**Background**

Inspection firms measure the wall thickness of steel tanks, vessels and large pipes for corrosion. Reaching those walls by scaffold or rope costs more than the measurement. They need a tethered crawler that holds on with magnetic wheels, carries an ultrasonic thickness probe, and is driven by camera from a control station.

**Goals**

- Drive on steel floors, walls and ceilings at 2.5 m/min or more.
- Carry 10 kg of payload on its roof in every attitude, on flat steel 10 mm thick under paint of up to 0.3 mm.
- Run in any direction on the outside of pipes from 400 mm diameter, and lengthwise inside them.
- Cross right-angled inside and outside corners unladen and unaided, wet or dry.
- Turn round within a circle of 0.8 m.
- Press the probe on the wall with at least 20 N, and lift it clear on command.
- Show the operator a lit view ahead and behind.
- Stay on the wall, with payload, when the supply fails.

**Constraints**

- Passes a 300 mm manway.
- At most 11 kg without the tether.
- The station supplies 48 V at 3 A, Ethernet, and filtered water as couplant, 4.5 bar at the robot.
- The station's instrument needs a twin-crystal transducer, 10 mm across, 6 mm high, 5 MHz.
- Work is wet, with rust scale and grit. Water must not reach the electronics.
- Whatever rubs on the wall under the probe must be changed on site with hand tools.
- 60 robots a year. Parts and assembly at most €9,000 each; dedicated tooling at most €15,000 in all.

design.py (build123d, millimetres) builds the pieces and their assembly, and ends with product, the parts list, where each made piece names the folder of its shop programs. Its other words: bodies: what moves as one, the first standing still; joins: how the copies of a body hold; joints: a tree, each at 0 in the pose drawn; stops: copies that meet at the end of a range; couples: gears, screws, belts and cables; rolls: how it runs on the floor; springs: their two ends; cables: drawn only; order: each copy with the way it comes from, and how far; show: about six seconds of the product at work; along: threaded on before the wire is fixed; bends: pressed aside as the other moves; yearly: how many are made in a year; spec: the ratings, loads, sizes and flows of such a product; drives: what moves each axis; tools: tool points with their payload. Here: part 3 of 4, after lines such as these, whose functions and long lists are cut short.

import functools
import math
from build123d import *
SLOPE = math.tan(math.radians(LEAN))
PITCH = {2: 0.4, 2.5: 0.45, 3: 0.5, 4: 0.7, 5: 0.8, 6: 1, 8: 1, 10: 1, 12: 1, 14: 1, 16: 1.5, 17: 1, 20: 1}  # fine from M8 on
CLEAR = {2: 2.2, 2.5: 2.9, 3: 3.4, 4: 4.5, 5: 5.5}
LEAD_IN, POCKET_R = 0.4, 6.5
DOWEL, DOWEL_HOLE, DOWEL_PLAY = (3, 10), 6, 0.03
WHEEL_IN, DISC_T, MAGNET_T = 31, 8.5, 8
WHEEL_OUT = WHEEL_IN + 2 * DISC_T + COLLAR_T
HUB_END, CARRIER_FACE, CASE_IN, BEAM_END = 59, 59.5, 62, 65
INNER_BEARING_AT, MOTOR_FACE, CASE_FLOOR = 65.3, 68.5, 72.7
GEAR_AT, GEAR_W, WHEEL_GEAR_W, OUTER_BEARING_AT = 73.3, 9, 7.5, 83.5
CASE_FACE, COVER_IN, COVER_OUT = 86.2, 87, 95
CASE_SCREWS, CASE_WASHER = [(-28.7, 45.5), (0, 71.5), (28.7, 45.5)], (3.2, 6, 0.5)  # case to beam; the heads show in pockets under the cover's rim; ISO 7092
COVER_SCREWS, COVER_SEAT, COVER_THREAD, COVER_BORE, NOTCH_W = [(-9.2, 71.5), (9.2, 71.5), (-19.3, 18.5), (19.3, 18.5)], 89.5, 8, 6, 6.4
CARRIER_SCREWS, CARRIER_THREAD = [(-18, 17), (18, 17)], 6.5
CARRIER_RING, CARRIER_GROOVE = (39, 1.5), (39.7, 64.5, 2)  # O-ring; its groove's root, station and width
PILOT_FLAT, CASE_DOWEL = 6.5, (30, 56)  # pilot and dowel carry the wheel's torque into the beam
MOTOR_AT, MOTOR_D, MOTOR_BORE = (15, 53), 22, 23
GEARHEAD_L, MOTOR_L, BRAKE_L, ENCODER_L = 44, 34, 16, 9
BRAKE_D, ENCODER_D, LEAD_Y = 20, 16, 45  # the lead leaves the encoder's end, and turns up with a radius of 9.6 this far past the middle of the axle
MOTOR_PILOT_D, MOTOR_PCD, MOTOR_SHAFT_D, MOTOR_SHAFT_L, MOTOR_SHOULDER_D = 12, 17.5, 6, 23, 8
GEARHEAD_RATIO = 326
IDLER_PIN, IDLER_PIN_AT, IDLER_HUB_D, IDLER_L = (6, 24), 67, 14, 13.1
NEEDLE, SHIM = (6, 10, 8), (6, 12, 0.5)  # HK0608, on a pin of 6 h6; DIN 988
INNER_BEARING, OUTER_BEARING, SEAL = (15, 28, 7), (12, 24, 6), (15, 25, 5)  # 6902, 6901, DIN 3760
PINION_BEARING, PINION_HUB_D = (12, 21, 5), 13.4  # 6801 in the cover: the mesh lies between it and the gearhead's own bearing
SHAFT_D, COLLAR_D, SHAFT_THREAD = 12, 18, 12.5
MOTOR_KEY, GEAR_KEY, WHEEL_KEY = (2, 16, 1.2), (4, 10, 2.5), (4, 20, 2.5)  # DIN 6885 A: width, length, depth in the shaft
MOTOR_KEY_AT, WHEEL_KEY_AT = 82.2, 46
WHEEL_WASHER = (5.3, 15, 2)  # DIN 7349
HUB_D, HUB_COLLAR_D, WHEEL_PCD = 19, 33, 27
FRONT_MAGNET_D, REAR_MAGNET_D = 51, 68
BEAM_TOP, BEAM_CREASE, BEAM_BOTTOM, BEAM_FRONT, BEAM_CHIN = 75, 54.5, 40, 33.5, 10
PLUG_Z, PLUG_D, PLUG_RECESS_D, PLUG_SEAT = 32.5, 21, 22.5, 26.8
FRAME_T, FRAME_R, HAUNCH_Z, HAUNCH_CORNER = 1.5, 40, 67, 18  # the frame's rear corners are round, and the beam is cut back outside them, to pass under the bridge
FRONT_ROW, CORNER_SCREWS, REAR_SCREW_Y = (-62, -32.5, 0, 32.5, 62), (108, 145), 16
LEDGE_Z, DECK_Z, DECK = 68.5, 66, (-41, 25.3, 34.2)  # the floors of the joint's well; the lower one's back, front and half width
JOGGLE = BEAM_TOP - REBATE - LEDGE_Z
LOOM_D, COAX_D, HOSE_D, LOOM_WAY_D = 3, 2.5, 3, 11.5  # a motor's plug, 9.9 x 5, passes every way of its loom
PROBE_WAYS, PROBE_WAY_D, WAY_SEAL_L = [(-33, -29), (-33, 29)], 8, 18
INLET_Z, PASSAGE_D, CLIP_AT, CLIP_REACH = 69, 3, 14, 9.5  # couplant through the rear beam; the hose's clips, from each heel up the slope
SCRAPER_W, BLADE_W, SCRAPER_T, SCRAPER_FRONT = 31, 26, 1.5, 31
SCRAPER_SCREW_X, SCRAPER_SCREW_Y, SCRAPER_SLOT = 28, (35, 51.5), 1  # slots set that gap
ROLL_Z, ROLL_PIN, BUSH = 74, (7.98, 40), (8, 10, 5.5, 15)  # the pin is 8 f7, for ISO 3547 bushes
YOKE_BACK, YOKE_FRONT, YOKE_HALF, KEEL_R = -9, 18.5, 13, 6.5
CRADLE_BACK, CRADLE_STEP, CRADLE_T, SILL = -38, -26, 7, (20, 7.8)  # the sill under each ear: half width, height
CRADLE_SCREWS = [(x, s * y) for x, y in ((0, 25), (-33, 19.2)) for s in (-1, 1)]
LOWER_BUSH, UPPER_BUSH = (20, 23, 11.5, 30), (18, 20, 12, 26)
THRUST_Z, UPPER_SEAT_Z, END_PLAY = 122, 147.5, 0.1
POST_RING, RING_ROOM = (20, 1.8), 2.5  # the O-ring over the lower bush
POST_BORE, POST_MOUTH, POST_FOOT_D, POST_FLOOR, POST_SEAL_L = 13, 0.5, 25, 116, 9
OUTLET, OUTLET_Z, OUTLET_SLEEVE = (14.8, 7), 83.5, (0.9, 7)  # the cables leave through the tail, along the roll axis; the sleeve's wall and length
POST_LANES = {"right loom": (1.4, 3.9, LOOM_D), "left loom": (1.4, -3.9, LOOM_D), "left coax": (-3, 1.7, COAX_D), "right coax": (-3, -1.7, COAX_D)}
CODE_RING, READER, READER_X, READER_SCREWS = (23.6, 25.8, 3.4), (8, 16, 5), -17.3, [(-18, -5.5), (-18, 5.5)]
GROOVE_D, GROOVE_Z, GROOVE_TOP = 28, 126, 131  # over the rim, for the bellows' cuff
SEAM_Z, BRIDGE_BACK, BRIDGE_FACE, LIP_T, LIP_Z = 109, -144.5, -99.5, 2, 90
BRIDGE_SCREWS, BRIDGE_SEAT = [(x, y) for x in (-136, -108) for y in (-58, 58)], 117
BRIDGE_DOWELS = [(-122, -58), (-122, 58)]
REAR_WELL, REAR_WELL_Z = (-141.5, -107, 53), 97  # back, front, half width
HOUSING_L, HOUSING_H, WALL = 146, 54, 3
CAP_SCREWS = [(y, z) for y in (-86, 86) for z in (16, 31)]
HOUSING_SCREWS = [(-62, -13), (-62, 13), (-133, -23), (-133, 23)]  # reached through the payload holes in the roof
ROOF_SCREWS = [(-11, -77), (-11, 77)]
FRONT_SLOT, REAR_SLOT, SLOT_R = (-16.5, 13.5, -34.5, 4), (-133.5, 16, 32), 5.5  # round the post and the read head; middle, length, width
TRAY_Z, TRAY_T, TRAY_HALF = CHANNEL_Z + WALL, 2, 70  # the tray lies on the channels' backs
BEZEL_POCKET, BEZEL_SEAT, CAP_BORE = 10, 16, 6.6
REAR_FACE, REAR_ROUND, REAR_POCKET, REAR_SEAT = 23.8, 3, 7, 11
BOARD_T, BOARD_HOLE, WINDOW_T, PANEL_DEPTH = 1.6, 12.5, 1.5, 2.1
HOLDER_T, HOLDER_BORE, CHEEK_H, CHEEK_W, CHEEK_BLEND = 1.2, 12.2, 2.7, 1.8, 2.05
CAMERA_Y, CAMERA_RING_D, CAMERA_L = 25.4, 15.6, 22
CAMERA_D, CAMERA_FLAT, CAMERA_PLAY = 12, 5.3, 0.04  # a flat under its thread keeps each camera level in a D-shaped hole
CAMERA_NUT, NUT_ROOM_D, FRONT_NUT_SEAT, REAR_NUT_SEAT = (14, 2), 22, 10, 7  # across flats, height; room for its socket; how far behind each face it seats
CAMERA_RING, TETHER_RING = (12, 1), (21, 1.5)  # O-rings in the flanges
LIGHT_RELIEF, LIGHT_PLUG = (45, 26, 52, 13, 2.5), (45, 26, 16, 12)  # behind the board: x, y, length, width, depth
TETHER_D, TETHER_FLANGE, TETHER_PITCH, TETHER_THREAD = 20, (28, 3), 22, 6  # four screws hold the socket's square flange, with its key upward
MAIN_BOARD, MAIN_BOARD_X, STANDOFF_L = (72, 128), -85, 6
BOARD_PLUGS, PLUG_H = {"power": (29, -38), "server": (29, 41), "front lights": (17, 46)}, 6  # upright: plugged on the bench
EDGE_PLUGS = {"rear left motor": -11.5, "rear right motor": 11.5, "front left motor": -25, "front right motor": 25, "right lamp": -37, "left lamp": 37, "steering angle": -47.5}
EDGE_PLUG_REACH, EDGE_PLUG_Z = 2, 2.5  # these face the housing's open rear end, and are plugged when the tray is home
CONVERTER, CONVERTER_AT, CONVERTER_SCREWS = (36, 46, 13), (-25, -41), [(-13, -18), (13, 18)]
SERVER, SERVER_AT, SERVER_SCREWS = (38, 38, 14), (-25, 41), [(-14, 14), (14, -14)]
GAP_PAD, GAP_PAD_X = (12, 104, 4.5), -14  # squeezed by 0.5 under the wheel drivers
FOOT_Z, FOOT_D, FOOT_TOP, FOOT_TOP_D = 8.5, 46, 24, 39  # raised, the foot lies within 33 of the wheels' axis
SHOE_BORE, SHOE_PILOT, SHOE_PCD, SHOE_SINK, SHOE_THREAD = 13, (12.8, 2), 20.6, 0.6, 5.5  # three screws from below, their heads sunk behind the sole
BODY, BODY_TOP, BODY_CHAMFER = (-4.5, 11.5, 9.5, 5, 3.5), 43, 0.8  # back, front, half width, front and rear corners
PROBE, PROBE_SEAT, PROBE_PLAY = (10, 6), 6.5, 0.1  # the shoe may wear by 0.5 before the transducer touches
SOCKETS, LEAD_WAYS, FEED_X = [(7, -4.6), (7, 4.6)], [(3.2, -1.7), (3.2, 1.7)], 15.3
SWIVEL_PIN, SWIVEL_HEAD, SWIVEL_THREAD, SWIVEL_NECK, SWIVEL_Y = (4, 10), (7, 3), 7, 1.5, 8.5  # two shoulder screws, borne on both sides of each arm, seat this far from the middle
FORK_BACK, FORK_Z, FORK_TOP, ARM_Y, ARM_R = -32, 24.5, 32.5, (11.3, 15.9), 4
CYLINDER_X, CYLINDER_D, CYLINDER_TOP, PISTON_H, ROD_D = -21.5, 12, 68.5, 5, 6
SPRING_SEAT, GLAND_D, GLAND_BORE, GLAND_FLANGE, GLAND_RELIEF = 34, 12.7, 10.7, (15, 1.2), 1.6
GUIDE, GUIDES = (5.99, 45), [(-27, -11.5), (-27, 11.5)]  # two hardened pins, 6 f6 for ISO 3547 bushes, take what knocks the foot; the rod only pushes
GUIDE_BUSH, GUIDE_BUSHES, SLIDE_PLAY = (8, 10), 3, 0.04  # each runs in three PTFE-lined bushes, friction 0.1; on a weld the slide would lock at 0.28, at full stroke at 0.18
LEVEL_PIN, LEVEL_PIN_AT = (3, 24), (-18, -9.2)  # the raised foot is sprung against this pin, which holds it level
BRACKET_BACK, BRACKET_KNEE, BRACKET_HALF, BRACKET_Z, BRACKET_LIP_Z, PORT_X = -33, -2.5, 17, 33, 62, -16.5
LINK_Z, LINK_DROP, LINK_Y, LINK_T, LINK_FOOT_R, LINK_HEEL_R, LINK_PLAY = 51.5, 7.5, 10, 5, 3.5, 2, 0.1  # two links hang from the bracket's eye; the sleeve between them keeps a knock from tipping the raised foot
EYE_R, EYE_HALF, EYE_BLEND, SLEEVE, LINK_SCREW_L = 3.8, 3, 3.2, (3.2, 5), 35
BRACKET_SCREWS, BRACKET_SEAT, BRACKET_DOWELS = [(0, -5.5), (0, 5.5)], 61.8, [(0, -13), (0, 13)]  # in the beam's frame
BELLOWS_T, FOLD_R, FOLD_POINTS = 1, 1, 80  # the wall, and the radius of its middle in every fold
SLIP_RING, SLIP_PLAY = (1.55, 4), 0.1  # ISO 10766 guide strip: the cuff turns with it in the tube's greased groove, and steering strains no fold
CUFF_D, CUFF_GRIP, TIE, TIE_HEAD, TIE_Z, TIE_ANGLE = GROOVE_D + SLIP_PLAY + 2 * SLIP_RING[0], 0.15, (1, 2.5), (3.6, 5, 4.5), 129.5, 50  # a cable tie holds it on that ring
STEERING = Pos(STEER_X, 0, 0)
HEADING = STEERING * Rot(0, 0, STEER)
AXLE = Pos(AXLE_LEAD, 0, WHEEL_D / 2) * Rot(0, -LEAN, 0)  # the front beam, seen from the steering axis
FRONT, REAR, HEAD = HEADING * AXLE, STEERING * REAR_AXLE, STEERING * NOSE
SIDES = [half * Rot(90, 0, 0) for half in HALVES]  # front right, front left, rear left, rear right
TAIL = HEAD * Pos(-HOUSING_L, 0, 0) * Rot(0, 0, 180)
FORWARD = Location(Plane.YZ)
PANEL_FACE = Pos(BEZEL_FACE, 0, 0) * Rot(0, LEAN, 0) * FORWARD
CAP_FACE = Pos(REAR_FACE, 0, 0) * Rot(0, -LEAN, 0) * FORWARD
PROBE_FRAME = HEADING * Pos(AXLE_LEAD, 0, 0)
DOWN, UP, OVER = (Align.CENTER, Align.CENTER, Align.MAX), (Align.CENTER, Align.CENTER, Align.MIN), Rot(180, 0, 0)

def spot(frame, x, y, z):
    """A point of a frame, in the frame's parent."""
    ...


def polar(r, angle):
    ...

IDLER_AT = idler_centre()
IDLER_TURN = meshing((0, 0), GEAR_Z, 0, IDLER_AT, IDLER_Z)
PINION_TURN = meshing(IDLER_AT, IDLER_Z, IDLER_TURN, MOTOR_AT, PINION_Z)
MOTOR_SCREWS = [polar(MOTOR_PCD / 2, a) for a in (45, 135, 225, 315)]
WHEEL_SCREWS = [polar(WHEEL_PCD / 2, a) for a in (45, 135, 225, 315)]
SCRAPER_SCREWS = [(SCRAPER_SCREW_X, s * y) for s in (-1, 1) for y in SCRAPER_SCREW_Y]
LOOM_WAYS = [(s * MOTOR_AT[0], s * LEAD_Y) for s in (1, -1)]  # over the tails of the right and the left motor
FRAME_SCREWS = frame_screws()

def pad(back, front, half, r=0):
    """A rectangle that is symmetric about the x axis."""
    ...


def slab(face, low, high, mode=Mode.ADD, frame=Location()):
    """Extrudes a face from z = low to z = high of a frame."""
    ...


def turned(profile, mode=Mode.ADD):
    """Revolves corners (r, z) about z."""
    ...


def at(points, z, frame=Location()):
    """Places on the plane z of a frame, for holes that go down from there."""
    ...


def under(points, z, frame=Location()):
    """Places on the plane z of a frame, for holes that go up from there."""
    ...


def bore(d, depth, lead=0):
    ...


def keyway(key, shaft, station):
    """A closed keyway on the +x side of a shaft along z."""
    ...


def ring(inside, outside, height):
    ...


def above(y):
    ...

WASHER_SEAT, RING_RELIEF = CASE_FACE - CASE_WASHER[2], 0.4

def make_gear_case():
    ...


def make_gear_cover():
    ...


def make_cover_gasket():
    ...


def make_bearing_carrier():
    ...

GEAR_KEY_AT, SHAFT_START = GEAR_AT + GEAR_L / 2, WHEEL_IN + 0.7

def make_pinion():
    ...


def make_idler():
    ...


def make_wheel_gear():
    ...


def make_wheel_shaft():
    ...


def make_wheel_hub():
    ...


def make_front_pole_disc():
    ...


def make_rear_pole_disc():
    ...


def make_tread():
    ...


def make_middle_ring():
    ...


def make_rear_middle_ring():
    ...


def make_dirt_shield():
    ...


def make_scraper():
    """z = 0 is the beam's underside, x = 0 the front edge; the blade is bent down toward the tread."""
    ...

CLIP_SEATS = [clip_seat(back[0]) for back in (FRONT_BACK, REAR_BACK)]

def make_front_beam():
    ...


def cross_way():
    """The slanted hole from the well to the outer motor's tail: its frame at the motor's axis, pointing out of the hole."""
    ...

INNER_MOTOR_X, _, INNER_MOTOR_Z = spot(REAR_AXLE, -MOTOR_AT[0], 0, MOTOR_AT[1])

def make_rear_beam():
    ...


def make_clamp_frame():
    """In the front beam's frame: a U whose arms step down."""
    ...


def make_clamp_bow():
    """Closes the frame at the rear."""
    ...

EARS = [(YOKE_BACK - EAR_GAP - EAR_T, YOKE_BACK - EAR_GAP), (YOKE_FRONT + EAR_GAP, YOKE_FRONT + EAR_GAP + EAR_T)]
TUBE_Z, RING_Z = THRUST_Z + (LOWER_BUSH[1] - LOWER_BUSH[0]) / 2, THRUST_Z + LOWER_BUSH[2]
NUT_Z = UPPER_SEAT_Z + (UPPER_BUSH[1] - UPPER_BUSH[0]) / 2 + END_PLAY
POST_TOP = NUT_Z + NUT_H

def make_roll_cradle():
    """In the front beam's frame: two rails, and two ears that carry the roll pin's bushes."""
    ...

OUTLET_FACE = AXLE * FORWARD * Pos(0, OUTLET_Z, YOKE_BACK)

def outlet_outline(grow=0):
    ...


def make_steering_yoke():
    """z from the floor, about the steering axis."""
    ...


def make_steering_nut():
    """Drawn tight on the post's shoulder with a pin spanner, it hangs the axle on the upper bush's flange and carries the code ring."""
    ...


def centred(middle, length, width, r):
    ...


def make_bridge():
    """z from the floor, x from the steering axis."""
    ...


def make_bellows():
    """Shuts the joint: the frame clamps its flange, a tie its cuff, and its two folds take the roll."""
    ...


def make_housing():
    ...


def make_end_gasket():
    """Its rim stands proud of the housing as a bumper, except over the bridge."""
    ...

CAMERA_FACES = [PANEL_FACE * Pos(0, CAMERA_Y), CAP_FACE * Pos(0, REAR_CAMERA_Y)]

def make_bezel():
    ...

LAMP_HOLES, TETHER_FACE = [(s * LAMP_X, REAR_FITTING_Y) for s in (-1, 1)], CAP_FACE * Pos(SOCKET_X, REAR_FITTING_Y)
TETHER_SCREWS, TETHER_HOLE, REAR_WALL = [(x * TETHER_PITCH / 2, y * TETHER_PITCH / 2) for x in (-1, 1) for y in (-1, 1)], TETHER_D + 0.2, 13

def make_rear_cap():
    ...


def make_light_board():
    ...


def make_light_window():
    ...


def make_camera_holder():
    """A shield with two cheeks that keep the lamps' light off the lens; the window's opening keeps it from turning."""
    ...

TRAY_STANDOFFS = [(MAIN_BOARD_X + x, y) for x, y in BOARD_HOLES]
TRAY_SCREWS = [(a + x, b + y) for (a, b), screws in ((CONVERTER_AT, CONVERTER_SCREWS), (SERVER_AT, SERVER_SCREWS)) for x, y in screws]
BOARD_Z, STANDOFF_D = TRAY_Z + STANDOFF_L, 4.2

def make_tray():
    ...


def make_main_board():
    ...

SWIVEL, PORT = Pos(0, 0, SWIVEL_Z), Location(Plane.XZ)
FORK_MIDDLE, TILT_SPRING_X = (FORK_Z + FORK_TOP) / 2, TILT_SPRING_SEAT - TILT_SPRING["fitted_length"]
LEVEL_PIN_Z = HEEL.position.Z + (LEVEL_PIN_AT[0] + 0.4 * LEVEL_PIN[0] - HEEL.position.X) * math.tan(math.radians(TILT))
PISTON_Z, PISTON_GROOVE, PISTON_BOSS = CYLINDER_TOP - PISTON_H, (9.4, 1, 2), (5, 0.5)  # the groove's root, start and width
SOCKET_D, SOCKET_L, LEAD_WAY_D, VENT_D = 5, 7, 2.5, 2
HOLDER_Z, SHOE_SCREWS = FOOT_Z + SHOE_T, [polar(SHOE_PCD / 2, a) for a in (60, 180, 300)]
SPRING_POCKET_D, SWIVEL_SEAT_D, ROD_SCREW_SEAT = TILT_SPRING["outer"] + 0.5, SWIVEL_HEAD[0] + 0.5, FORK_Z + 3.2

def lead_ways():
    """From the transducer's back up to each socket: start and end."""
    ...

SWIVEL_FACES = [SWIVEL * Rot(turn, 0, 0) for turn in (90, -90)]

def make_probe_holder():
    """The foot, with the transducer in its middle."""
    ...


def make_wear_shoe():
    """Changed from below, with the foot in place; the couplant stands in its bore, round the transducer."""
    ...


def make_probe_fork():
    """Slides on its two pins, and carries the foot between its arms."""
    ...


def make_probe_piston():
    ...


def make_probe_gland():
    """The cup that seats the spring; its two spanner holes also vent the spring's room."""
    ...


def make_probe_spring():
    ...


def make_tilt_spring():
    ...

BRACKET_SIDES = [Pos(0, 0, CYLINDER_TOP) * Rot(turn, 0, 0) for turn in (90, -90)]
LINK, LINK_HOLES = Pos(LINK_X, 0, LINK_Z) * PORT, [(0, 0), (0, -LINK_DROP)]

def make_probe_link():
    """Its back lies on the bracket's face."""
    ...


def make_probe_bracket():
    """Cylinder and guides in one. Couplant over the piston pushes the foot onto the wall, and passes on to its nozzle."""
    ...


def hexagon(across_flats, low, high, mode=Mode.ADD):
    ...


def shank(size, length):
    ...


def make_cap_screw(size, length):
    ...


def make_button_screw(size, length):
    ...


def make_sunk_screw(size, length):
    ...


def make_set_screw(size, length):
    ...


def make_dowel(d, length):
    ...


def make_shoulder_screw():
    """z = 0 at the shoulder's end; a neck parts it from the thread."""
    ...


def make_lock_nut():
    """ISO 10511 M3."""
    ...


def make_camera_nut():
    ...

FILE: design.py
def make_key(key):
    width, length, _ = key
    with BuildPart() as piece:
        with BuildSketch():
            SlotOverall(length, width)
        extrude(amount=width)
        chamfer(piece.edges().group_by(Axis.Z)[0] + piece.edges().group_by(Axis.Z)[-1], 0.2)
    return piece.part


def make_inner_ring(bearing):
    inside, outside, width = bearing
    r, land = inside / 2, inside / 2 + 0.16 * (outside - inside)
    with BuildPart() as piece:
        turned([(r + 0.3, 0), (land, 0), (land, width), (r + 0.3, width), (r, width - 0.3), (r, 0.3)])
    return piece.part


def make_outer_ring(bearing):
    """With its balls and seals."""
    inside, outside, width = bearing
    land, race, r = inside / 2 + 0.16 * (outside - inside) + 0.05, outside / 2 - 0.14 * (outside - inside), outside / 2
    with BuildPart() as piece:
        turned([(land, 0.3), (race, 0.3), (race, 0), (r - 0.3, 0), (r, 0.3), (r, width - 0.3), (r - 0.3, width), (race, width), (race, width - 0.3), (land, width - 0.3)])
    return piece.part


NEEDLE_BEARING_BORE = 6  # shaft diameter, inside the needles
NEEDLE_BEARING_OD = 10  # outside diameter, once pressed in
NEEDLE_BEARING_L = 8  # width
NEEDLE_BEARING_NEEDLE = 1.5  # needle diameter
NEEDLE_BEARING_N = 12  # needles
NEEDLE_BEARING_WALL = 0.5  # cup wall


def make_needle_bearing_cup():
    with BuildPart() as cup:
        Cylinder(NEEDLE_BEARING_OD / 2, NEEDLE_BEARING_L)
        fillet(cup.edges().filter_by(GeomType.CIRCLE), 0.8 * NEEDLE_BEARING_WALL)  # drawn and rolled over
        Cylinder(NEEDLE_BEARING_OD / 2 - NEEDLE_BEARING_WALL, NEEDLE_BEARING_L - 2 * NEEDLE_BEARING_WALL, mode=Mode.SUBTRACT)
        Cylinder(NEEDLE_BEARING_BORE / 2 + 0.2 * NEEDLE_BEARING_NEEDLE, NEEDLE_BEARING_L, mode=Mode.SUBTRACT)  # the lips keep the cage in
    return Pos(0, 0, NEEDLE_BEARING_L / 2) * cup.part


def make_needle_bearing_needles():
    middle, room = (NEEDLE_BEARING_BORE + NEEDLE_BEARING_NEEDLE) / 2, NEEDLE_BEARING_L - 2 * NEEDLE_BEARING_WALL
    with BuildPart() as needles:
        Cylinder(middle + 0.25 * NEEDLE_BEARING_NEEDLE, room - 0.2)  # the cage
        Cylinder(middle - 0.2 * NEEDLE_BEARING_NEEDLE, room, mode=Mode.SUBTRACT)
        with PolarLocations(middle, NEEDLE_BEARING_N):
            Cylinder(NEEDLE_BEARING_NEEDLE / 2 - 0.01, room - 0.4 * NEEDLE_BEARING_NEEDLE - 0.6)
    return Pos(0, 0, NEEDLE_BEARING_L / 2) * needles.part


def make_shaft_seal():
    r, outer, w = SEAL[0] / 2, SEAL[1] / 2, SEAL[2]
    with BuildPart() as seal:
        turned([(r + 1.1, 0), (outer - 0.3, 0), (outer, 0.5), (outer, w), (outer - 1.3, w), (outer - 1.3, 1.4), (r + 1.8, 1.4), (r + 1.8, w - 0.3), (r + 1.1, w - 0.3), (r, 0.72 * w), (r + 1, 1.4)])
    return seal.part


def make_o_ring(inside, cord):
    with BuildPart() as piece:
        Torus((inside + cord) / 2, cord / 2)
    return piece.part


def make_bush(inside, outside, length, flange):
    wall = (outside - inside) / 2
    with BuildPart() as bush:
        turned([(inside / 2, wall), (flange / 2, wall), (flange / 2, 0), (outside / 2, 0), (outside / 2, wall + 0.6 - length), (outside / 2 - 0.2, wall - length), (inside / 2, wall - length)])
    return bush.part


def make_gearhead():
    with BuildPart() as head:
        Cylinder(MOTOR_D / 2, GEARHEAD_L, align=DOWN)
        Cylinder(MOTOR_PILOT_D / 2, 2.5, align=UP)
        with at([(0, 0)], 2.5):
            bore(MOTOR_SHOULDER_D + 0.1, 10.5)
        with at(MOTOR_SCREWS, 0):
            bore(2, 5)
    return head.part


def make_motor():
    """Behind the gearhead: motor, brake and encoder."""
    with BuildPart() as motor:
        with at([(0, 0)], -GEARHEAD_L):
            Cylinder(MOTOR_D / 2 - 0.1, MOTOR_L, align=DOWN)
            Cylinder(BRAKE_D / 2, MOTOR_L + BRAKE_L, align=DOWN)
            Cylinder(ENCODER_D / 2, MOTOR_L + BRAKE_L + ENCODER_L, align=DOWN)
    return motor.part


def make_motor_shaft():
    with BuildPart() as shaft:
        r, shoulder = MOTOR_SHAFT_D / 2, GEAR_AT - MOTOR_FACE
        turned([(0, -7.5), (MOTOR_SHOULDER_D / 2, -7.5), (MOTOR_SHOULDER_D / 2, shoulder), (r, shoulder), (r, MOTOR_SHAFT_L - LEAD_IN), (r - LEAD_IN, MOTOR_SHAFT_L), (0, MOTOR_SHAFT_L)])
        keyway(MOTOR_KEY, MOTOR_SHAFT_D, MOTOR_KEY_AT - MOTOR_FACE)
    return shaft.part


def make_blanking_plug():
    with BuildPart() as plug:
        turned([*shank(16, 6), (8, 0), (PLUG_D / 2, 0), (PLUG_D / 2, 2.2, 0.6), (PLUG_D / 5, 3.5, 35), (0, 3.5)])
        with Locations(Pos(0, 0, 12.2) * Rot(0, 0, -22) * Rot(0, 90, 0)):
            Cylinder(11, 1.8, mode=Mode.SUBTRACT)  # coin slot
    return plug.part


def flange_groove(o_ring):
    """In a face on z = 0: it squeezes its O-ring by a quarter."""
    inside, cord = o_ring
    add(ring(inside, inside + 2.7 * cord, 0.75 * cord), mode=Mode.SUBTRACT)


def make_camera():
    r = CAMERA_RING_D / 2
    with BuildPart() as camera:
        turned([(0, -CAMERA_L), (5.3, -CAMERA_L), (5.3, -15), (6, -14.3), (6, 0), (r, 0), (r, 1), (r - 0.5, 1.5), (5.8, 1.5), (5.2, 0.6), (3.6, 0.6), (3.6, -1), (0, -1)])
        slab(Rot(0, 0, 180) * above(CAMERA_FLAT), -CAMERA_L, 0, Mode.SUBTRACT)
        flange_groove(CAMERA_RING)
    return camera.part


def make_lens():
    with BuildPart() as lens:
        turned([(0, -1), (3.6, -1), (3.6, 0.9, 0.5), (1.5, 1.4, 2), (0, 1.4)])
    return lens.part


def make_lamp():
    with BuildPart() as lamp:
        turned([*shank(10, 12), (5, 0), (6.5, 0), (6.5, 2), (5.5, 3), (4.5, 3), (4.5, 2.2), (0, 2.2)])
    return lamp.part


def make_tether_socket():
    with BuildPart() as socket:
        r, (side, thickness) = TETHER_D / 2, TETHER_FLANGE
        slab(centred(0, side, side, 3), 0, thickness)
        turned([(0, -12), (r - 1.5, -12), (r, -10.5), (r, 4.5), (0, 4.5)])
        with at([(0, 0)], 4.5):
            bore(16, 10.5)
        slab(Rot(0, 0, 90) * pad(7, r - 1, 1), -6, 4.5)  # the key
        with at(TETHER_SCREWS, thickness):
            bore(CLEAR[2.5], thickness)
        flange_groove(TETHER_RING)
        with at([polar(3.2, 45 * k) for k in range(8)], -6):
            Cylinder(0.5, 5, align=UP)
    return socket.part


def make_couplant_inlet():
    with BuildPart() as inlet:
        turned([(1, -7), (3.3, -7), (4, -6.3), (4, 9), (2, 9), (2, 0), (1, 0)])
        hexagon(11, 0, 3.5)
        with at([(0, 0)], 9):
            bore(4, 9)
    return inlet.part


ELBOW_H, ELBOW_REACH = 9.5, 6


def make_elbow():
    """M3 stud along -z, outlet for a 3 mm tube along +x."""
    with BuildPart() as elbow:
        Cylinder(1.5, 3, align=DOWN)
        hexagon(6, 0, 3.5)
        Cylinder(2.4, 5.5, align=UP)
        slab(pad(-2.6, 2.6, 2.6, 0.6), 5.5, ELBOW_H + 2.6)
        with at([(0, ELBOW_H)], ELBOW_REACH, FORWARD):
            Cylinder(2.3, ELBOW_REACH, align=DOWN)
            bore(1.2, ELBOW_REACH)
        with at([(0, 0)], ELBOW_H + 0.6):
            bore(1.2, ELBOW_H + 4)
    return elbow.part


COAX_H, COAX_REACH = 4.5, 9


def make_coax_plug():
    """A right-angle plug in its socket; the lead leaves along +x."""
    with BuildPart() as plug:
        turned([*shank(SOCKET_D, SOCKET_L - 1.5), (SOCKET_D / 2, 0), (3.3, 0), (3.3, 1.2), (0, 1.2)])
        slab(pad(-3, 3, 3, 0.8), 1.2, COAX_H + 3)
        with at([(0, COAX_H)], COAX_REACH, FORWARD):
            Cylinder(2.2, COAX_REACH, align=DOWN)
        with at([(0, COAX_H)], COAX_REACH - 2, FORWARD):
            Cylinder(2.8, 2.5, align=DOWN)
    return plug.part


def make_probe():
    with BuildPart() as probe:
        Cylinder(PROBE[0] / 2, PROBE[1], align=UP)
        chamfer(probe.edges().filter_by(GeomType.CIRCLE), 0.3)
    return probe.part


def make_reader():
    with BuildPart() as reader:
        Box(*READER, align=UP)
        with at([(x - READER_X, y) for x, y in READER_SCREWS], READER[2]):
            bore(CLEAR[2], READER[2])
    return reader.part


def make_module(size, screws):
    """A potted module on an aluminium base with two threads."""
    with BuildPart() as module:
        slab(centred(0, *size[:2], 2), 0, size[2])
        with under(screws, 0):
            bore(3, 6)
    return module.part


def make_gap_pad():
    with BuildPart() as piece:
        Box(*GAP_PAD, align=UP)
    return piece.part


def make_grommet(d, length, *cables):
    """Slit, so that it goes round cables (x, y, d) that are laid; its ribs are squeezed in the bore and close it on them."""
    with BuildPart() as seal:
        Cylinder(d / 2 + 0.02, length, align=DOWN)
        with Locations(*[(0, 0, -depth) for depth in range(1, int(length) - 2, 5)]):
            Cylinder(d / 2 + 0.4, 2, align=DOWN)
        for x, y, cable in cables:
            with at([(x, y)], 0):
                bore(cable, length)
    return seal.part


def make_outlet_sleeve():
    wall, length = OUTLET_SLEEVE
    with BuildPart() as sleeve:
        slab(outlet_outline(0.1), 0, length)
        slab(outlet_outline(-wall), 0, length, Mode.SUBTRACT)
    return sleeve.part


CLIP_T, CLIP_W = 1.2, 10
CLIP_Z = CLIP_T + HOSE_D / 2


def make_hose_clip():
    with BuildPart() as clip:
        slab(pad(0, CLIP_REACH + CLIP_W / 2, CLIP_W / 2), 0, 2 * CLIP_T)
        with at([(0, CLIP_Z)], 0, PORT):
            Cylinder(CLIP_Z, CLIP_W)
            Cylinder(HOSE_D / 2, CLIP_W, mode=Mode.SUBTRACT)
        with at([(CLIP_REACH, 0)], 2 * CLIP_T):
            bore(CLEAR[4], 2 * CLIP_T)
    return clip.part


def make_cable_tie():
    """Drawn tight and cut off, with its head on +x."""
    (thickness, width), (height, length, head), d = TIE, TIE_HEAD, CUFF_D + 2 * (BELLOWS_T - CUFF_GRIP)
    with BuildPart() as tie:
        add(Pos(0, 0, -width / 2) * ring(d, d + 2 * thickness, width))
        slab(pad(d / 2 + CUFF_GRIP, d / 2 + height, length / 2, 0.5), -head / 2, head / 2)
    return tie.part


def on_shaft(key, shaft, station):
    """A key's place in its keyway."""
    return Pos(shaft / 2 - key[2], 0, station) * Rot(0, 90, 0)


def along(x):
    return Pos(0, 0, x)


MOTOR = Pos(*MOTOR_AT, MOTOR_FACE)

PINION, IDLER = Pos(MOTOR_AT) * Rot(0, 0, PINION_TURN), Pos(IDLER_AT) * Rot(0, 0, IDLER_TURN)
DISCS = [along(WHEEL_IN + DISC_T) * OVER, along(WHEEL_OUT - DISC_T) * Rot(0, 0, 45)]
PANEL_AT, CAP_AT = HEAD * PANEL_FACE, TAIL * CAP_FACE
CAMERAS = [HEAD * CAMERA_FACES[0] * along(BOARD_T - PANEL_DEPTH + HOLDER_T), TAIL * CAMERA_FACES[1]]
CAMERA_NUTS = [end * face * along(-seat) * OVER for end, face, seat in zip((HEAD, TAIL), CAMERA_FACES, (FRONT_NUT_SEAT, REAR_NUT_SEAT))]
LAMPS = [CAP_AT * Pos(x, y) for x, y in LAMP_HOLES]
SOCKET, INLET = TAIL * TETHER_FACE, REAR * FORWARD * Pos(0, INLET_Z, BEAM_FRONT)
ELBOWS = [  # inlet and outlet of the bracket, inlet of the foot, outlet of the rear beam
    PROBE_FRAME * BRACKET_SIDES[0] * Pos(PORT_X, 0, BRACKET_HALF) * Rot(0, 0, 200),
    PROBE_FRAME * BRACKET_SIDES[1] * Pos(PORT_X, 0, BRACKET_HALF) * Rot(0, 0, 110),
    PROBE_FRAME * Pos(FEED_X, 0, FOOT_TOP) * Rot(0, 0, 90),
    REAR * along(BEAM_BOTTOM) * Rot(0, 180, 0),
]
CLIPS = [axle * seat for axle, seat in zip((FRONT, REAR), CLIP_SEATS)]
COAX_PLUGS = [PROBE_FRAME * Pos(x, y, BODY_TOP) * Rot(0, 0, turn) for (x, y), turn in zip(SOCKETS, (-50, 90))]
PISTON = PROBE_FRAME * Pos(CYLINDER_X, 0, 0)
TILT_SPRING_AT = PROBE_FRAME * FORWARD * Pos(0, FORK_MIDDLE, TILT_SPRING_X)
SCRAPER_MIDDLE = sum(SCRAPER_SCREW_Y) / 2

if __name__ == "__main__":
    case, cover, gasket, carrier = make_gear_case(), make_gear_cover(), make_cover_gasket(), make_bearing_carrier()
    pinion, idler, gear, shaft = make_pinion(), make_idler(), make_wheel_gear(), make_wheel_shaft()
    hub, front_disc, rear_disc, tread = make_wheel_hub(), make_front_pole_disc(), make_rear_pole_disc(), make_tread()
    middle_ring, rear_middle_ring, shield, scraper, end_gasket = make_middle_ring(), make_rear_middle_ring(), make_dirt_shield(), make_scraper(), make_end_gasket()
    gearhead, motor, motor_shaft, cup, needles = make_gearhead(), make_motor(), make_motor_shaft(), make_needle_bearing_cup(), make_needle_bearing_needles()
    camera, lens, lamp, elbow, coax_plug, bush = make_camera(), make_lens(), make_lamp(), make_elbow(), make_coax_plug(), make_bush(*BUSH)
    magnet, rear_magnet = (ring(HUB_COLLAR_D, d, MAGNET_T) for d in (FRONT_MAGNET_D, REAR_MAGNET_D))
    link, lock_nut = make_probe_link(), make_lock_nut()
    camera_nut, swivel_pin, guide_bush = make_camera_nut(), make_shoulder_screw(), ring(GUIDE[0] + SLIDE_PLAY, *GUIDE_BUSH)
    seal, standoff, set_screw = make_shaft_seal(), ring(3, STANDOFF_D, STANDOFF_L), make_set_screw(6, 6)
    way_seal, motor_seal, clip = make_grommet(PROBE_WAY_D, WAY_SEAL_L, (0, 0, COAX_D)), make_grommet(LOOM_WAY_D, LEDGE_Z - MOTOR_AT[1] - MOTOR_BORE / 2, (0, 0, LOOM_D)), make_hose_clip()
    cap, button, sunk, dowel, key, washer = (functools.cache(f) for f in (make_cap_screw, make_button_screw, make_sunk_screw, make_dowel, make_key, ring))
    inner, outer, o_ring = (functools.cache(f) for f in (make_inner_ring, make_outer_ring, make_o_ring))
    assembly = Compound(children=[
        REAR * make_rear_beam(),  # Rear beam-1
        FRONT * make_front_beam(),  # Front beam-1
        STEERING * make_bridge(),  # Bridge-1
        HEAD * make_housing(),  # Housing-1
        HEAD * make_bezel(),  # Bezel-1
        TAIL * make_rear_cap(),  # Rear cap-1
        *[end * FORWARD * end_gasket for end in (HEAD, TAIL)],  # End gasket
        *[s * case for s in SIDES],  # Gear case
        *[s * cover for s in SIDES],  # Gear cover
        *[s * along(CASE_FACE) * gasket for s in SIDES],  # Cover gasket
        *[s * Pos(x, y, COVER_SEAT) * cap(3, 10) for s in SIDES for x, y in COVER_SCREWS],  # Cover screw
        *[s * Pos(x, y, WASHER_SEAT) * washer(*CASE_WASHER) for s in SIDES for x, y in CASE_SCREWS],  # Case washer
        *[s * Pos(x, y, CASE_FACE) * cap(3, 30) for s in SIDES for x, y in CASE_SCREWS],  # Case screw
        *[s * Pos(*CASE_DOWEL, BEAM_END - DOWEL[1] / 2) * dowel(*DOWEL) for s in SIDES],  # Case dowel
        *[s * MOTOR * gearhead for s in SIDES],  # Gearhead
        *[s * MOTOR * motor for s in SIDES],  # Motor
        *[s * PINION * along(MOTOR_FACE) * motor_shaft for s in SIDES],  # Motor shaft
        *[s * Pos(MOTOR_AT) * Pos(x, y, CASE_FLOOR) * sunk(2, 8) for s in SIDES for x, y in MOTOR_SCREWS],  # Motor screw
        *[s * PINION * on_shaft(MOTOR_KEY, MOTOR_SHAFT_D, MOTOR_KEY_AT) * key(MOTOR_KEY) for s in SIDES],  # Motor key
        *[s * PINION * along(GEAR_AT) * pinion for s in SIDES],  # Pinion
        *[s * PINION * along(COVER_IN) * inner(PINION_BEARING) for s in SIDES],  # Pinion bearing inner ring
        *[s * PINION * along(COVER_IN) * outer(PINION_BEARING) for s in SIDES],  # Pinion bearing outer ring
        *[s * IDLER * along(IDLER_PIN_AT) * dowel(*IDLER_PIN) for s in SIDES],  # Idler pin
        *[s * IDLER * along(z) * washer(SHIM[0] + 0.05, *SHIM[1:]) for s in SIDES for z in (CASE_FLOOR, COVER_IN - SHIM[2])],  # Idler shim
        *[s * IDLER * along(GEAR_AT) * idler for s in SIDES],  # Idler
        *[s * IDLER * along(GEAR_AT + 0.5) * cup for s in SIDES],  # Needle cup
        *[s * IDLER * along(GEAR_AT + 0.5) * needles for s in SIDES],  # Needles
        *[s * along(SHAFT_START) * shaft for s in SIDES],  # Wheel shaft
        *[s * on_shaft(GEAR_KEY, SHAFT_D, GEAR_KEY_AT) * key(GEAR_KEY) for s in SIDES],  # Gear key
        *[s * along(GEAR_AT) * gear for s in SIDES],  # Wheel gear
        *[s * along(OUTER_BEARING_AT) * inner(OUTER_BEARING) for s in SIDES],  # Case bearing inner ring
        *[s * along(OUTER_BEARING_AT) * outer(OUTER_BEARING) for s in SIDES],  # Case bearing outer ring
        *[s * along(INNER_BEARING_AT) * inner(INNER_BEARING) for s in SIDES],  # Wheel bearing inner ring
        *[s * along(INNER_BEARING_AT) * outer(INNER_BEARING) for s in SIDES],  # Wheel bearing outer ring
        *[s * along(CARRIER_FACE) * carrier for s in SIDES],  # Bearing carrier
        *[s * along(CARRIER_FACE) * seal for s in SIDES],  # Shaft seal
        *[s * along(CARRIER_GROOVE[1] + CARRIER_GROOVE[2] / 2) * o_ring(CARRIER_GROOVE[0] - 0.35, CARRIER_RING[1]) for s in SIDES],  # Carrier O-ring
        *[s * Pos(x, y, CARRIER_FACE) * OVER * button(3, 8) for s in SIDES for x, y in CARRIER_SCREWS],  # Carrier screw
        *[s * on_shaft(WHEEL_KEY, SHAFT_D, WHEEL_KEY_AT) * key(WHEEL_KEY) for s in SIDES],  # Wheel key
        *[s * along(WHEEL_IN) * hub for s in SIDES],  # Wheel hub
        *[s * d * front_disc for s in SIDES[:2] for d in DISCS],  # Front pole disc
        *[s * d * rear_disc for s in SIDES[2:] for d in DISCS],  # Rear pole disc
        *[s * d * tread for s in SIDES[2:] for d in DISCS],  # Tread
        *[s * along(WHEEL_IN + DISC_T) * magnet for s in SIDES[:2]],  # Ring magnet
        *[s * along(WHEEL_IN + DISC_T) * rear_magnet for s in SIDES[2:]],  # Rear ring magnet
        *[s * along(WHEEL_IN + DISC_T) * middle_ring for s in SIDES[:2]],  # Middle ring
        *[s * along(WHEEL_IN + DISC_T) * rear_middle_ring for s in SIDES[2:]],  # Rear middle ring
        *[s * along(WHEEL_OUT) * shield for s in SIDES],  # Dirt shield
        *[s * Pos(x, y, WHEEL_IN) * OVER * sunk(3, 22) for s in SIDES for x, y in WHEEL_SCREWS],  # Disc screw
        *[s * along(WHEEL_IN - WHEEL_WASHER[2]) * washer(*WHEEL_WASHER) for s in SIDES],  # Wheel washer
        *[s * along(WHEEL_IN - WHEEL_WASHER[2]) * OVER * button(5, 12) for s in SIDES],  # Wheel screw
        *[a * Pos(SCRAPER_FRONT, s * SCRAPER_MIDDLE, BEAM_BOTTOM) * scraper for a in (FRONT, REAR) for s in (-1, 1)],  # Scraper
        *[a * Pos(x, y, BEAM_BOTTOM - SCRAPER_T) * OVER * cap(2.5, 6) for a in (FRONT, REAR) for x, y in SCRAPER_SCREWS],  # Scraper screw
        FRONT * FORWARD * Pos(0, PLUG_Z, PLUG_SEAT) * make_blanking_plug(),  # Blanking plug-1
        *[FRONT * Pos(x, y, DECK_Z) * way_seal for x, y in PROBE_WAYS],  # Cable seal
        *[FRONT * Pos(x, y, LEDGE_Z) * motor_seal for x, y in LOOM_WAYS],  # Motor seal
        *[place * clip for place in CLIPS],  # Hose clip
        *[place * Pos(CLIP_REACH, 0, 2 * CLIP_T) * button(4, 8) for place in CLIPS],  # Clip screw
        FRONT * make_clamp_frame(),  # Clamp frame-1
        FRONT * along(BEAM_TOP - JOGGLE) * make_clamp_bow(),  # Clamp bow-1
        *[FRONT * Pos(x, y, z + FRAME_T) * cap(3, 6) for x, y, z in FRAME_SCREWS[: len(FRONT_ROW)]],  # Frame screw
        *[FRONT * Pos(x, y, z + FRAME_T) * button(3, 6) for x, y, z in FRAME_SCREWS[len(FRONT_ROW) :]],  # Rear frame screw
        HEADING * make_bellows(),  # Bellows-1
        HEADING * along(GROOVE_TOP - SLIP_RING[1] - SLIP_PLAY) * ring(GROOVE_D + SLIP_PLAY, CUFF_D, SLIP_RING[1]),  # Slip ring-1
        HEADING * along(TIE_Z) * Rot(0, 0, TIE_ANGLE) * make_cable_tie(),  # Cuff tie-1
        FRONT * make_roll_cradle(),  # Roll cradle-1
        *[FRONT * Pos(x, y, DECK_Z + CRADLE_T) * cap(4, 16) for x, y in CRADLE_SCREWS],  # Cradle screw
        *[FRONT * Pos(x, 0, ROLL_Z) * Rot(0, turn, 0) * bush for x, turn in ((EARS[0][1], 90), (EARS[1][0], -90))],  # Roll bush
        FRONT * Pos(EARS[1][1] - 0.3 - ROLL_PIN[1], 0, ROLL_Z) * Rot(0, 90, 0) * dowel(*ROLL_PIN),  # Roll pin-1
        HEADING * make_steering_yoke(),  # Steering yoke-1
        HEADING * OUTLET_FACE * make_outlet_sleeve(),  # Outlet sleeve-1
        HEADING * along(POST_TOP - POST_MOUTH) * make_grommet(POST_BORE, POST_SEAL_L, *POST_LANES.values()),  # Post seal-1
        STEERING * along(TUBE_Z) * OVER * make_bush(*LOWER_BUSH),  # Lower steering bush-1
        STEERING * along(UPPER_SEAT_Z) * make_bush(*UPPER_BUSH),  # Upper steering bush-1
        STEERING * along(RING_Z + RING_ROOM / 2) * o_ring(POST_RING[0] - 0.3, POST_RING[1]),  # Steering O-ring-1
        HEADING * along(NUT_Z) * make_steering_nut(),  # Steering nut-1
        HEADING * along(NUT_Z + 0.5) * ring(*CODE_RING),  # Code ring-1
        STEERING * Pos(READER_X, 0, UPPER_SEAT_Z) * make_reader(),  # Angle reader-1
        *[STEERING * Pos(x, y, UPPER_SEAT_Z + READER[2]) * cap(2, 8) for x, y in READER_SCREWS],  # Reader screw
        *[STEERING * Pos(x, y, SEAM_Z - DOWEL[1] / 2) * dowel(*DOWEL) for x, y in BRIDGE_DOWELS],  # Bridge dowel
        *[STEERING * Pos(x, y, BRIDGE_SEAT) * cap(4, 16) for x, y in BRIDGE_SCREWS],  # Bridge screw
        *[HEAD * Pos(x, y, WALL) * cap(5, 10) for x, y in HOUSING_SCREWS],  # Housing screw
        *[HEAD * Pos(x, y, HOUSING_H) * set_screw for x, y in HOUSING_SCREWS],  # Payload screw
        *[HEAD * Pos(x, y, HOUSING_H) * cap(3, 6) for x, y in ROOF_SCREWS],  # Roof screw
        *[HEAD * FORWARD * Pos(y, z, BEZEL_SEAT) * cap(3, 25) for y, z in CAP_SCREWS],  # Bezel screw
        *[TAIL * FORWARD * Pos(y, z, REAR_SEAT) * cap(3, 20) for y, z in CAP_SCREWS],  # Cap screw
        PANEL_AT * along(-PANEL_DEPTH) * make_light_board(),  # Light board-1
        PANEL_AT * along(BOARD_T - PANEL_DEPTH) * make_light_window(),  # Light window-1
        PANEL_AT * along(BOARD_T - PANEL_DEPTH) * make_camera_holder(),  # Camera holder-1
        *[place * camera for place in CAMERAS],  # Camera
        *[place * lens for place in CAMERAS],  # Camera lens
        *[place * along(0.375 * CAMERA_RING[1]) * o_ring(*CAMERA_RING) for place in CAMERAS],  # Camera O-ring
        *[place * camera_nut for place in CAMERA_NUTS],  # Camera nut
        *[place * lamp for place in LAMPS],  # Rear lamp
        SOCKET * make_tether_socket(),  # Tether socket-1
        SOCKET * along(0.375 * TETHER_RING[1]) * o_ring(*TETHER_RING),  # Socket O-ring-1
        *[SOCKET * Pos(x, y, TETHER_FLANGE[1]) * cap(2.5, 8) for x, y in TETHER_SCREWS],  # Socket screw
        INLET * make_couplant_inlet(),  # Couplant inlet-1
        HEAD * along(TRAY_Z) * make_tray(),  # Tray-1
        *[HEAD * Pos(x, y, TRAY_Z) * standoff for x, y in TRAY_STANDOFFS],  # Standoff
        HEAD * Pos(MAIN_BOARD_X + GAP_PAD_X, 0, TRAY_Z + TRAY_T) * make_gap_pad(),  # Gap pad-1
        HEAD * Pos(MAIN_BOARD_X, 0, BOARD_Z) * make_main_board(),  # Main board-1
        *[HEAD * Pos(x, y, BOARD_Z + BOARD_T) * button(3, 6) for x, y in TRAY_STANDOFFS],  # Board screw
        HEAD * Pos(*CONVERTER_AT, TRAY_Z + TRAY_T) * make_module(CONVERTER, CONVERTER_SCREWS),  # Converter-1
        HEAD * Pos(*SERVER_AT, TRAY_Z + TRAY_T) * make_module(SERVER, SERVER_SCREWS),  # Video server-1
        *[HEAD * Pos(x, y, TRAY_Z) * OVER * sunk(3, 6) for x, y in TRAY_SCREWS],  # Module screw
        PROBE_FRAME * make_probe_bracket(),  # Probe bracket-1
        *[FRONT * Pos(x, y, BRACKET_SEAT) * cap(4, 30) for x, y in BRACKET_SCREWS],  # Bracket screw
        *[FRONT * Pos(x, y, BEAM_BOTTOM - DOWEL[1] / 2) * dowel(*DOWEL) for x, y in BRACKET_DOWELS],  # Bracket dowel
        *[PROBE_FRAME * Pos(x, y, BRACKET_Z + n * GUIDE_BUSH[1]) * guide_bush for n in range(GUIDE_BUSHES)[::-1] for x, y in GUIDES],  # Guide bush
        PROBE_FRAME * Pos(*LEVEL_PIN_AT, LEVEL_PIN_Z) * dowel(*LEVEL_PIN),  # Level pin-1
        *[PROBE_FRAME * LINK * along(z) * link for z in (LINK_Y, -LINK_Y - LINK_T)],  # Probe link
        *[PROBE_FRAME * LINK * along(z) * washer(*SLEEVE, LINK_Y - EYE_HALF) for z in (EYE_HALF, -LINK_Y)],  # Link spacer
        PROBE_FRAME * LINK * Pos(*LINK_HOLES[1], -LINK_Y) * ring(*SLEEVE, 2 * LINK_Y),  # Stop sleeve-1
        *[PROBE_FRAME * LINK * Pos(x, y, LINK_Y + LINK_T) * cap(3, LINK_SCREW_L) for x, y in LINK_HOLES],  # Link screw
        *[PROBE_FRAME * LINK * Pos(x, y, -LINK_Y - LINK_T) * OVER * lock_nut for x, y in LINK_HOLES],  # Link nut
        PISTON * make_probe_piston(),  # Probe piston-1
        PISTON * along(PISTON_Z + PISTON_GROOVE[1] + PISTON_GROOVE[2] / 2) * o_ring(PISTON_GROOVE[0] - 0.25, 1.5),  # Piston O-ring-1
        PISTON * along(SPRING_SEAT) * make_probe_spring(),  # Probe spring-1
        PISTON * make_probe_gland(),  # Probe gland-1
        PROBE_FRAME * make_probe_fork(),  # Probe fork-1
        PISTON * along(ROD_SCREW_SEAT) * OVER * cap(3, 10),  # Rod screw-1
        *[PROBE_FRAME * Pos(x, y, FORK_Z) * dowel(*GUIDE) for x, y in GUIDES],  # Guide pin
        *[PROBE_FRAME * face * along(SWIVEL_Y) * swivel_pin for face in SWIVEL_FACES],  # Swivel pin
        TILT_SPRING_AT * make_tilt_spring(),  # Tilt spring-1
        PROBE_FRAME * make_probe_holder(),  # Probe holder-1
        PROBE_FRAME * along(FOOT_Z + PROBE_SEAT - PROBE[1]) * make_probe(),  # Thickness probe-1
        PROBE_FRAME * make_wear_shoe(),  # Wear shoe-1
        *[PROBE_FRAME * Pos(x, y, FOOT_Z + SHOE_SINK) * OVER * sunk(2.5, 8) for x, y in SHOE_SCREWS],  # Shoe screw
        *[place * coax_plug for place in COAX_PLUGS],  # Coax plug
        *[place * elbow for place in ELBOWS],  # Elbow
    ])

# ---- Cables ----
def lead(d, finish, *corners):
    """A cable through corners (body, point), straight between them and bent to 3.2 diameters at each."""
    bodies, points = [c[0] for c in corners], [Vector(c[1]) for c in corners]
    runs = [(b - a).normalized() for a, b in zip(points, points[1:])]
    through = [[bodies[0], tuple(points[0]), tuple(runs[0])]]
    for body, point, before, after in zip(bodies[1:], points[1:], runs, runs[1:]):
        tangent = 3.2 * d * math.tan(math.radians(before.get_angle(after)) / 2)
        if tangent > 0.5:
            through += [[body, tuple(point - before * tangent), tuple(before)], [body, tuple(point + after * tangent), tuple(after)]]
        else:
            through.append([body, tuple(point), tuple(before + after)])
    return {"d": d, "finish": finish, "through": [*through, [bodies[-1], tuple(points[-1]), tuple(runs[-1])]]}


def hung(*stretches):
    """One cable from stretches that are laid; between them it hangs free."""
    return stretches[0] | {"through": [point for stretch in stretches for point in stretch["through"]]}


def on(body, frame, *points):
    return [(body, spot(frame, *p)) for p in points]


def inside(*points):
    return on("frame", HEAD, *points)


def to_plug(name, height=38):
    """Down onto an upright plug of the main board."""
    x, y = BOARD_PLUGS[name]
    return inside((MAIN_BOARD_X + x, y, height), (MAIN_BOARD_X + x, y, BOARD_Z + BOARD_T + PLUG_H))


def to_edge(name, run, pin=0):
    """Forward into a plug at the main board's rear edge."""
    x, y, z = MAIN_BOARD_X - MAIN_BOARD[0] / 2 - EDGE_PLUG_REACH, EDGE_PLUGS[name] + pin, BOARD_Z + BOARD_T + EDGE_PLUG_Z
    return inside((x - run, y, z), (x, y, z))


def to_module(place, size, x, y, height=38):
    return inside((place[0] + x, place[1] + y, height), (place[0] + x, place[1] + y, TRAY_Z + TRAY_T + size[2]))


def up_the_post(lane, entry, *onward):
    """In through the yoke's tail, and up a lane of the hollow post into the housing. Its seal turns with the post; nothing holds the cable from there to its plug."""
    x, y, d = POST_LANES[lane]
    bend = spot(AXLE, 0, 0, LANE_Z)
    post = on("yoke", HEADING, (x, y, bend[2] + (x - bend[0]) * SLOPE), (x, y, POST_TOP + 2))
    return lead(d, "black rubber", *on("yoke", FRONT, (YOKE_BACK - 3, entry, LANE_Z)), *post, *on("frame", HEADING, (x, y, POST_TOP + 17)), *onward)


def front_loom(side, motor, *across_well):
    """In the housing it lies in a free loop of 200, which takes the steering's twist."""
    (x, y), plug = LOOM_WAYS[side < 0], f"front {motor} motor"
    well = on("front axle", FRONT, (x, side * MOTOR_TAIL, MOTOR_AT[1]), (x, y, MOTOR_AT[1]), (x, y, LEDGE_Z + 11.5), *across_well)
    loop = inside((-26, side * 14, 41), (-78, side * 50, 41), (-112, EDGE_PLUGS[plug], 40), (-134, EDGE_PLUGS[plug], 40))
    return hung(lead(LOOM_D, "black rubber", *well), up_the_post(f"{motor} loom", side * 4.5, *loop, *to_edge(plug, 11)))


def rear_loom(corners, plug):
    x, y = REAR_SLOT[0], EDGE_PLUGS[plug]
    return lead(LOOM_D, "black rubber", *corners, *inside((x, y, -24)), *to_edge(plug, MAIN_BOARD_X - MAIN_BOARD[0] / 2 - EDGE_PLUG_REACH - x))


def from_cap(fitting, x, y, depth):
    return on("frame", fitting, (x, y, -depth), (x, y, -depth - 8))


def from_elbow(body, elbow, run):
    return on(body, elbow, (ELBOW_REACH, 0, ELBOW_H), (ELBOW_REACH + run, 0, ELBOW_H))


def coax(plug, side, down):
    x, y = PROBE_WAYS[side > 0]
    foot = [*on("foot", plug, (COAX_REACH, 0, COAX_H), (COAX_REACH + 9.6, 0, COAX_H)), *on("foot", PROBE_FRAME, *down)]
    well = on("front axle", FRONT, (x + 3, side * 22, 12), (x, y, 27), (x, y, DECK_Z + 14), (x + 1, side * 19, DECK_Z + 15))
    across_housing = inside((-34, side * 3, 45.3), (-102, 44 + side * 2, 45.3))
    post = up_the_post("left coax" if side > 0 else "right coax", side * 1.5, *across_housing, *from_cap(SOCKET, 3 - side * 1.5, 3, 12)[::-1])
    return hung(lead(COAX_D, "black rubber", *foot), lead(COAX_D, "black rubber", *well), post)


def supply_hose():
    """Outside all the way: from the rear beam, in an arch under the bridge that gives to steering and roll, to the probe's bracket."""
    front, rear = (on(body, clip, (0, -CLIP_AT - 3, CLIP_Z), (0, reach, CLIP_Z)) for body, clip, reach in zip(("front axle", "frame"), CLIPS, (18, 30)))
    return hung(lead(HOSE_D, "black rubber", *from_elbow("frame", ELBOWS[3], 6), *rear), lead(HOSE_D, "black rubber", *front[::-1], *from_elbow("front axle", ELBOWS[0], 8)[::-1]))


def foot_hose():
    foot = [*from_elbow("foot", ELBOWS[2], 17), *on("foot", PROBE_FRAME, (3, 23.5, 28))]
    return hung(lead(HOSE_D, "black rubber", *foot), lead(HOSE_D, "black rubber", *from_elbow("front axle", ELBOWS[1], 14)[::-1]))


LANE_Z, READER_LEAD_D, MOTOR_TAIL = OUTLET_Z + 0.8, 1.5, GEARHEAD_L + MOTOR_L + BRAKE_L + ENCODER_L - MOTOR_FACE

CABLES = [
    front_loom(1, "right", (-22, 37, 78), (-27, 22, 81)),
    front_loom(-1, "left", (-25, -24, 81)),
    rear_loom(on("frame", REAR * cross_way(), (0, MOTOR_TAIL - LEAD_Y, 0), (0, 0, 0), (0, 0, 31)), "rear left motor"),
    rear_loom(on("frame", STEERING, (INNER_MOTOR_X, MOTOR_TAIL, INNER_MOTOR_Z), (INNER_MOTOR_X, LEAD_Y, INNER_MOTOR_Z), (INNER_MOTOR_X, LEAD_Y, REAR_WELL_Z + 7)), "rear right motor"),
    coax(COAX_PLUGS[0], -1, [(18, -19.3, 26), (0, -19.3, 26)]),
    coax(COAX_PLUGS[1], 1, [(8, 19.3, 26), (-2, 19.3, 26)]),
    *[lead(1, "grey rubber", *on("foot", PROBE_FRAME, tuple(low), tuple(high + (high - low).normalized() * 1.5))) for low, high in lead_ways()],
    supply_hose(),
    foot_hose(),
    lead(3, "red rubber", *from_cap(SOCKET, 3, -3, 12), *inside((-104, 20, 33), (-70, -50, 36)), *to_module(CONVERTER_AT, CONVERTER, -6, -9, 36)),
    lead(3, "red rubber", *to_module(CONVERTER_AT, CONVERTER, -6, 3, 35)[::-1], *to_plug("power", 35)),
    lead(3, "green rubber", *from_cap(SOCKET, -3, 0, 12), *inside((-110, 60, 38)), *to_module(SERVER_AT, SERVER, -6, 15)),
    lead(2, "grey rubber", *to_module(SERVER_AT, SERVER, -13, 0, 34)[::-1], *to_plug("server", 34)),
    lead(2, "grey rubber", *on("frame", CAMERAS[0], (0, 0, -CAMERA_L), (0, 0, -CAMERA_L - 7.5)), *to_module(SERVER_AT, SERVER, 13, -6, 35)),
    lead(2, "grey rubber", *from_cap(CAMERAS[1], 0, 0, CAMERA_L), *inside((-105, 8, 28), (-75, 26, 35)), *to_module(SERVER_AT, SERVER, -6, -14, 35)),
    lead(2, "white rubber", *on("frame", PANEL_AT, (*LIGHT_PLUG[:2], -PANEL_DEPTH - PLUG_H), (*LIGHT_PLUG[:2], -PANEL_DEPTH - 25)), *inside((-20, 46, 38)), *to_plug("front lights")),
    *[lead(1.2, finish, *from_cap(lamp, -pin, 0, 12), *to_edge(plug, 12, pin)) for lamp, plug in zip(LAMPS, ("left lamp", "right lamp")) for pin, finish in ((-1, "red rubber"), (1, "black rubber"))],
    lead(READER_LEAD_D, "grey rubber", *on("frame", STEERING, (READER_X, 0, UPPER_SEAT_Z + READER[2]), (READER_X, 0, UPPER_SEAT_Z + 22)), *inside((-45, 0, 30), (-112, EDGE_PLUGS["steering angle"], 30), (-130, EDGE_PLUGS["steering angle"], 30)), *to_edge("steering angle", 7)),
]

# ---- Pieces ----
ALLOY, STAINLESS, GEAR_STEEL, ACETAL = "aluminium 6061-T6", "stainless steel 303", "case-hardening steel 16MnCr5", "acetal (POM)"
BLACK, BRIGHT = "#141416 anodised", "stainless steel"
MADE = {
    "Rear beam": (ALLOY, BLACK), "Front beam": (ALLOY, BLACK), "Bridge": (ALLOY, BLACK), "Gear case": (ALLOY, BLACK), "Gear cover": (ALLOY, BLACK),
    "Roll cradle": ("aluminium 7075-T6", BLACK), "Probe bracket": (ALLOY, BLACK), "Bearing carrier": (ALLOY, "aluminium"), "Housing": ("aluminium 6063-T6", "#4a48c0 anodised"),
    "Bezel": (ALLOY, BLACK), "Rear cap": (ALLOY, BLACK), "Camera holder": (ACETAL, "black plastic"), "Probe holder": (ALLOY, BLACK),
    "Middle ring": (ACETAL, "#22262a plastic"), "Dirt shield": (ACETAL, "black plastic"), "Light window": ("PC", "clear"),
    "Pinion": (GEAR_STEEL, "steel"), "Idler": (GEAR_STEEL, "steel"), "Wheel gear": (GEAR_STEEL, "steel"),
    "Wheel shaft": (STAINLESS, BRIGHT), "Wheel hub": (STAINLESS, BRIGHT), "Steering yoke": (STAINLESS, BRIGHT), "Steering nut": ("phosphor bronze", "bronze"),
    "Probe piston": (STAINLESS, BRIGHT), "Probe gland": ("brass C360", "nickel"), "Probe spring": ("stainless steel 304", BRIGHT),
    "Front pole disc": ("mild steel S235", "nickel"), "Rear pole disc": ("mild steel S235", "nickel"), "Tread": ("TPU", "#8a6c20 plastic"),
    "Scraper": ("stainless steel 304", BRIGHT), "Clamp frame": ("stainless steel 304", BRIGHT), "Tray": ("aluminium 5052-H32", "aluminium"),
    "Bellows": ("rubber CR", "#202226 rubber"), "Probe link": (ALLOY, BLACK),
    "End gasket": ("rubber EPDM", "black rubber"), "Cover gasket": ("rubber FKM", "black rubber"),
    "Main board": ("FR4", "green plastic"), "Light board": ("FR4", "white plastic"), "Probe fork": ("aluminium 7075-T6", BLACK), "Tilt spring": ("stainless steel 304", BRIGHT),
    "Rear middle ring": (ACETAL, "#22262a plastic"), "Wear shoe": ("stainless steel 420", BRIGHT), "Clamp bow": ("stainless steel 304", BRIGHT),
}
STANDARD = {
    "Cover screw": "ISO4762 M3x10", "Case screw": "ISO4762 M3x30", "Motor screw": "ISO10642 M2x8", "Carrier screw": "ISO7380 M3x8", "Disc screw": "ISO10642 M3x22",
    "Wheel screw": "ISO7380 M5x12", "Scraper screw": "ISO4762 M2.5x6", "Frame screw": "ISO4762 M3x6", "Cradle screw": "ISO4762 M4x16", "Reader screw": "ISO4762 M2x8",
    "Bridge screw": "ISO4762 M4x16", "Housing screw": "ISO4762 M5x10", "Payload screw": "ISO4026 M6x6", "Roof screw": "ISO4762 M3x6", "Bezel screw": "ISO4762 M3x25",
    "Cap screw": "ISO4762 M3x20", "Board screw": "ISO7380 M3x6", "Module screw": "ISO10642 M3x6", "Bracket screw": "ISO4762 M4x30", "Standoff": "STANDOFF M3x6",
    "Rod screw": "ISO4762 M3x10", "Clip screw": "ISO7380 M4x8", "Level pin": "ISO2338 3x24", "Bridge dowel": "ISO2338 3x10", "Case dowel": "ISO2338 3x10",
    "Bracket dowel": "ISO2338 3x10", "Shoe screw": "ISO10642 M2.5x8", "Socket screw": "ISO4762 M2.5x8",
    "Rear frame screw": "ISO7380 M3x6", "Link screw": f"ISO4762 M3x{LINK_SCREW_L}", "Link nut": "ISO10511 M3",
    **{f"{name} bearing {part} ring": f"BEARING {size}" for name, size in (("Case", 6901), ("Wheel", 6902), ("Pinion", 6801)) for part in ("inner", "outer")},
}
GEARMOTOR = f"DC gear motor 22 mm, 24 V 14 W, planetary gearbox {GEARHEAD_RATIO}:1, 5 N m, with stepped shaft, spring-applied brake 24 V 2 W, encoder and axial eight-core lead with plug"
NEEDLE_BEARING = "drawn cup needle bearing HK0608, 6 x 10 x 8"
CAMERA = "sealed video camera M12 x 1 with a flat, 5 V 0.5 W"


def bought(name, material, finish, grams, *threads):
    return {"bought": name, "material": material, "finish": finish, "grams": grams, **({"threads": list(threads)} if threads else {})}


def thread(male, d, start, end, x=0, y=0):
    return {"male": male, "d": d, "pitch": PITCH[d], "from": [x, y, start], "to": [x, y, end]}


PIECES = {name: {"folder": name.lower().replace(" ", "_"), "material": material, "finish": finish} for name, (material, finish) in MADE.items()}
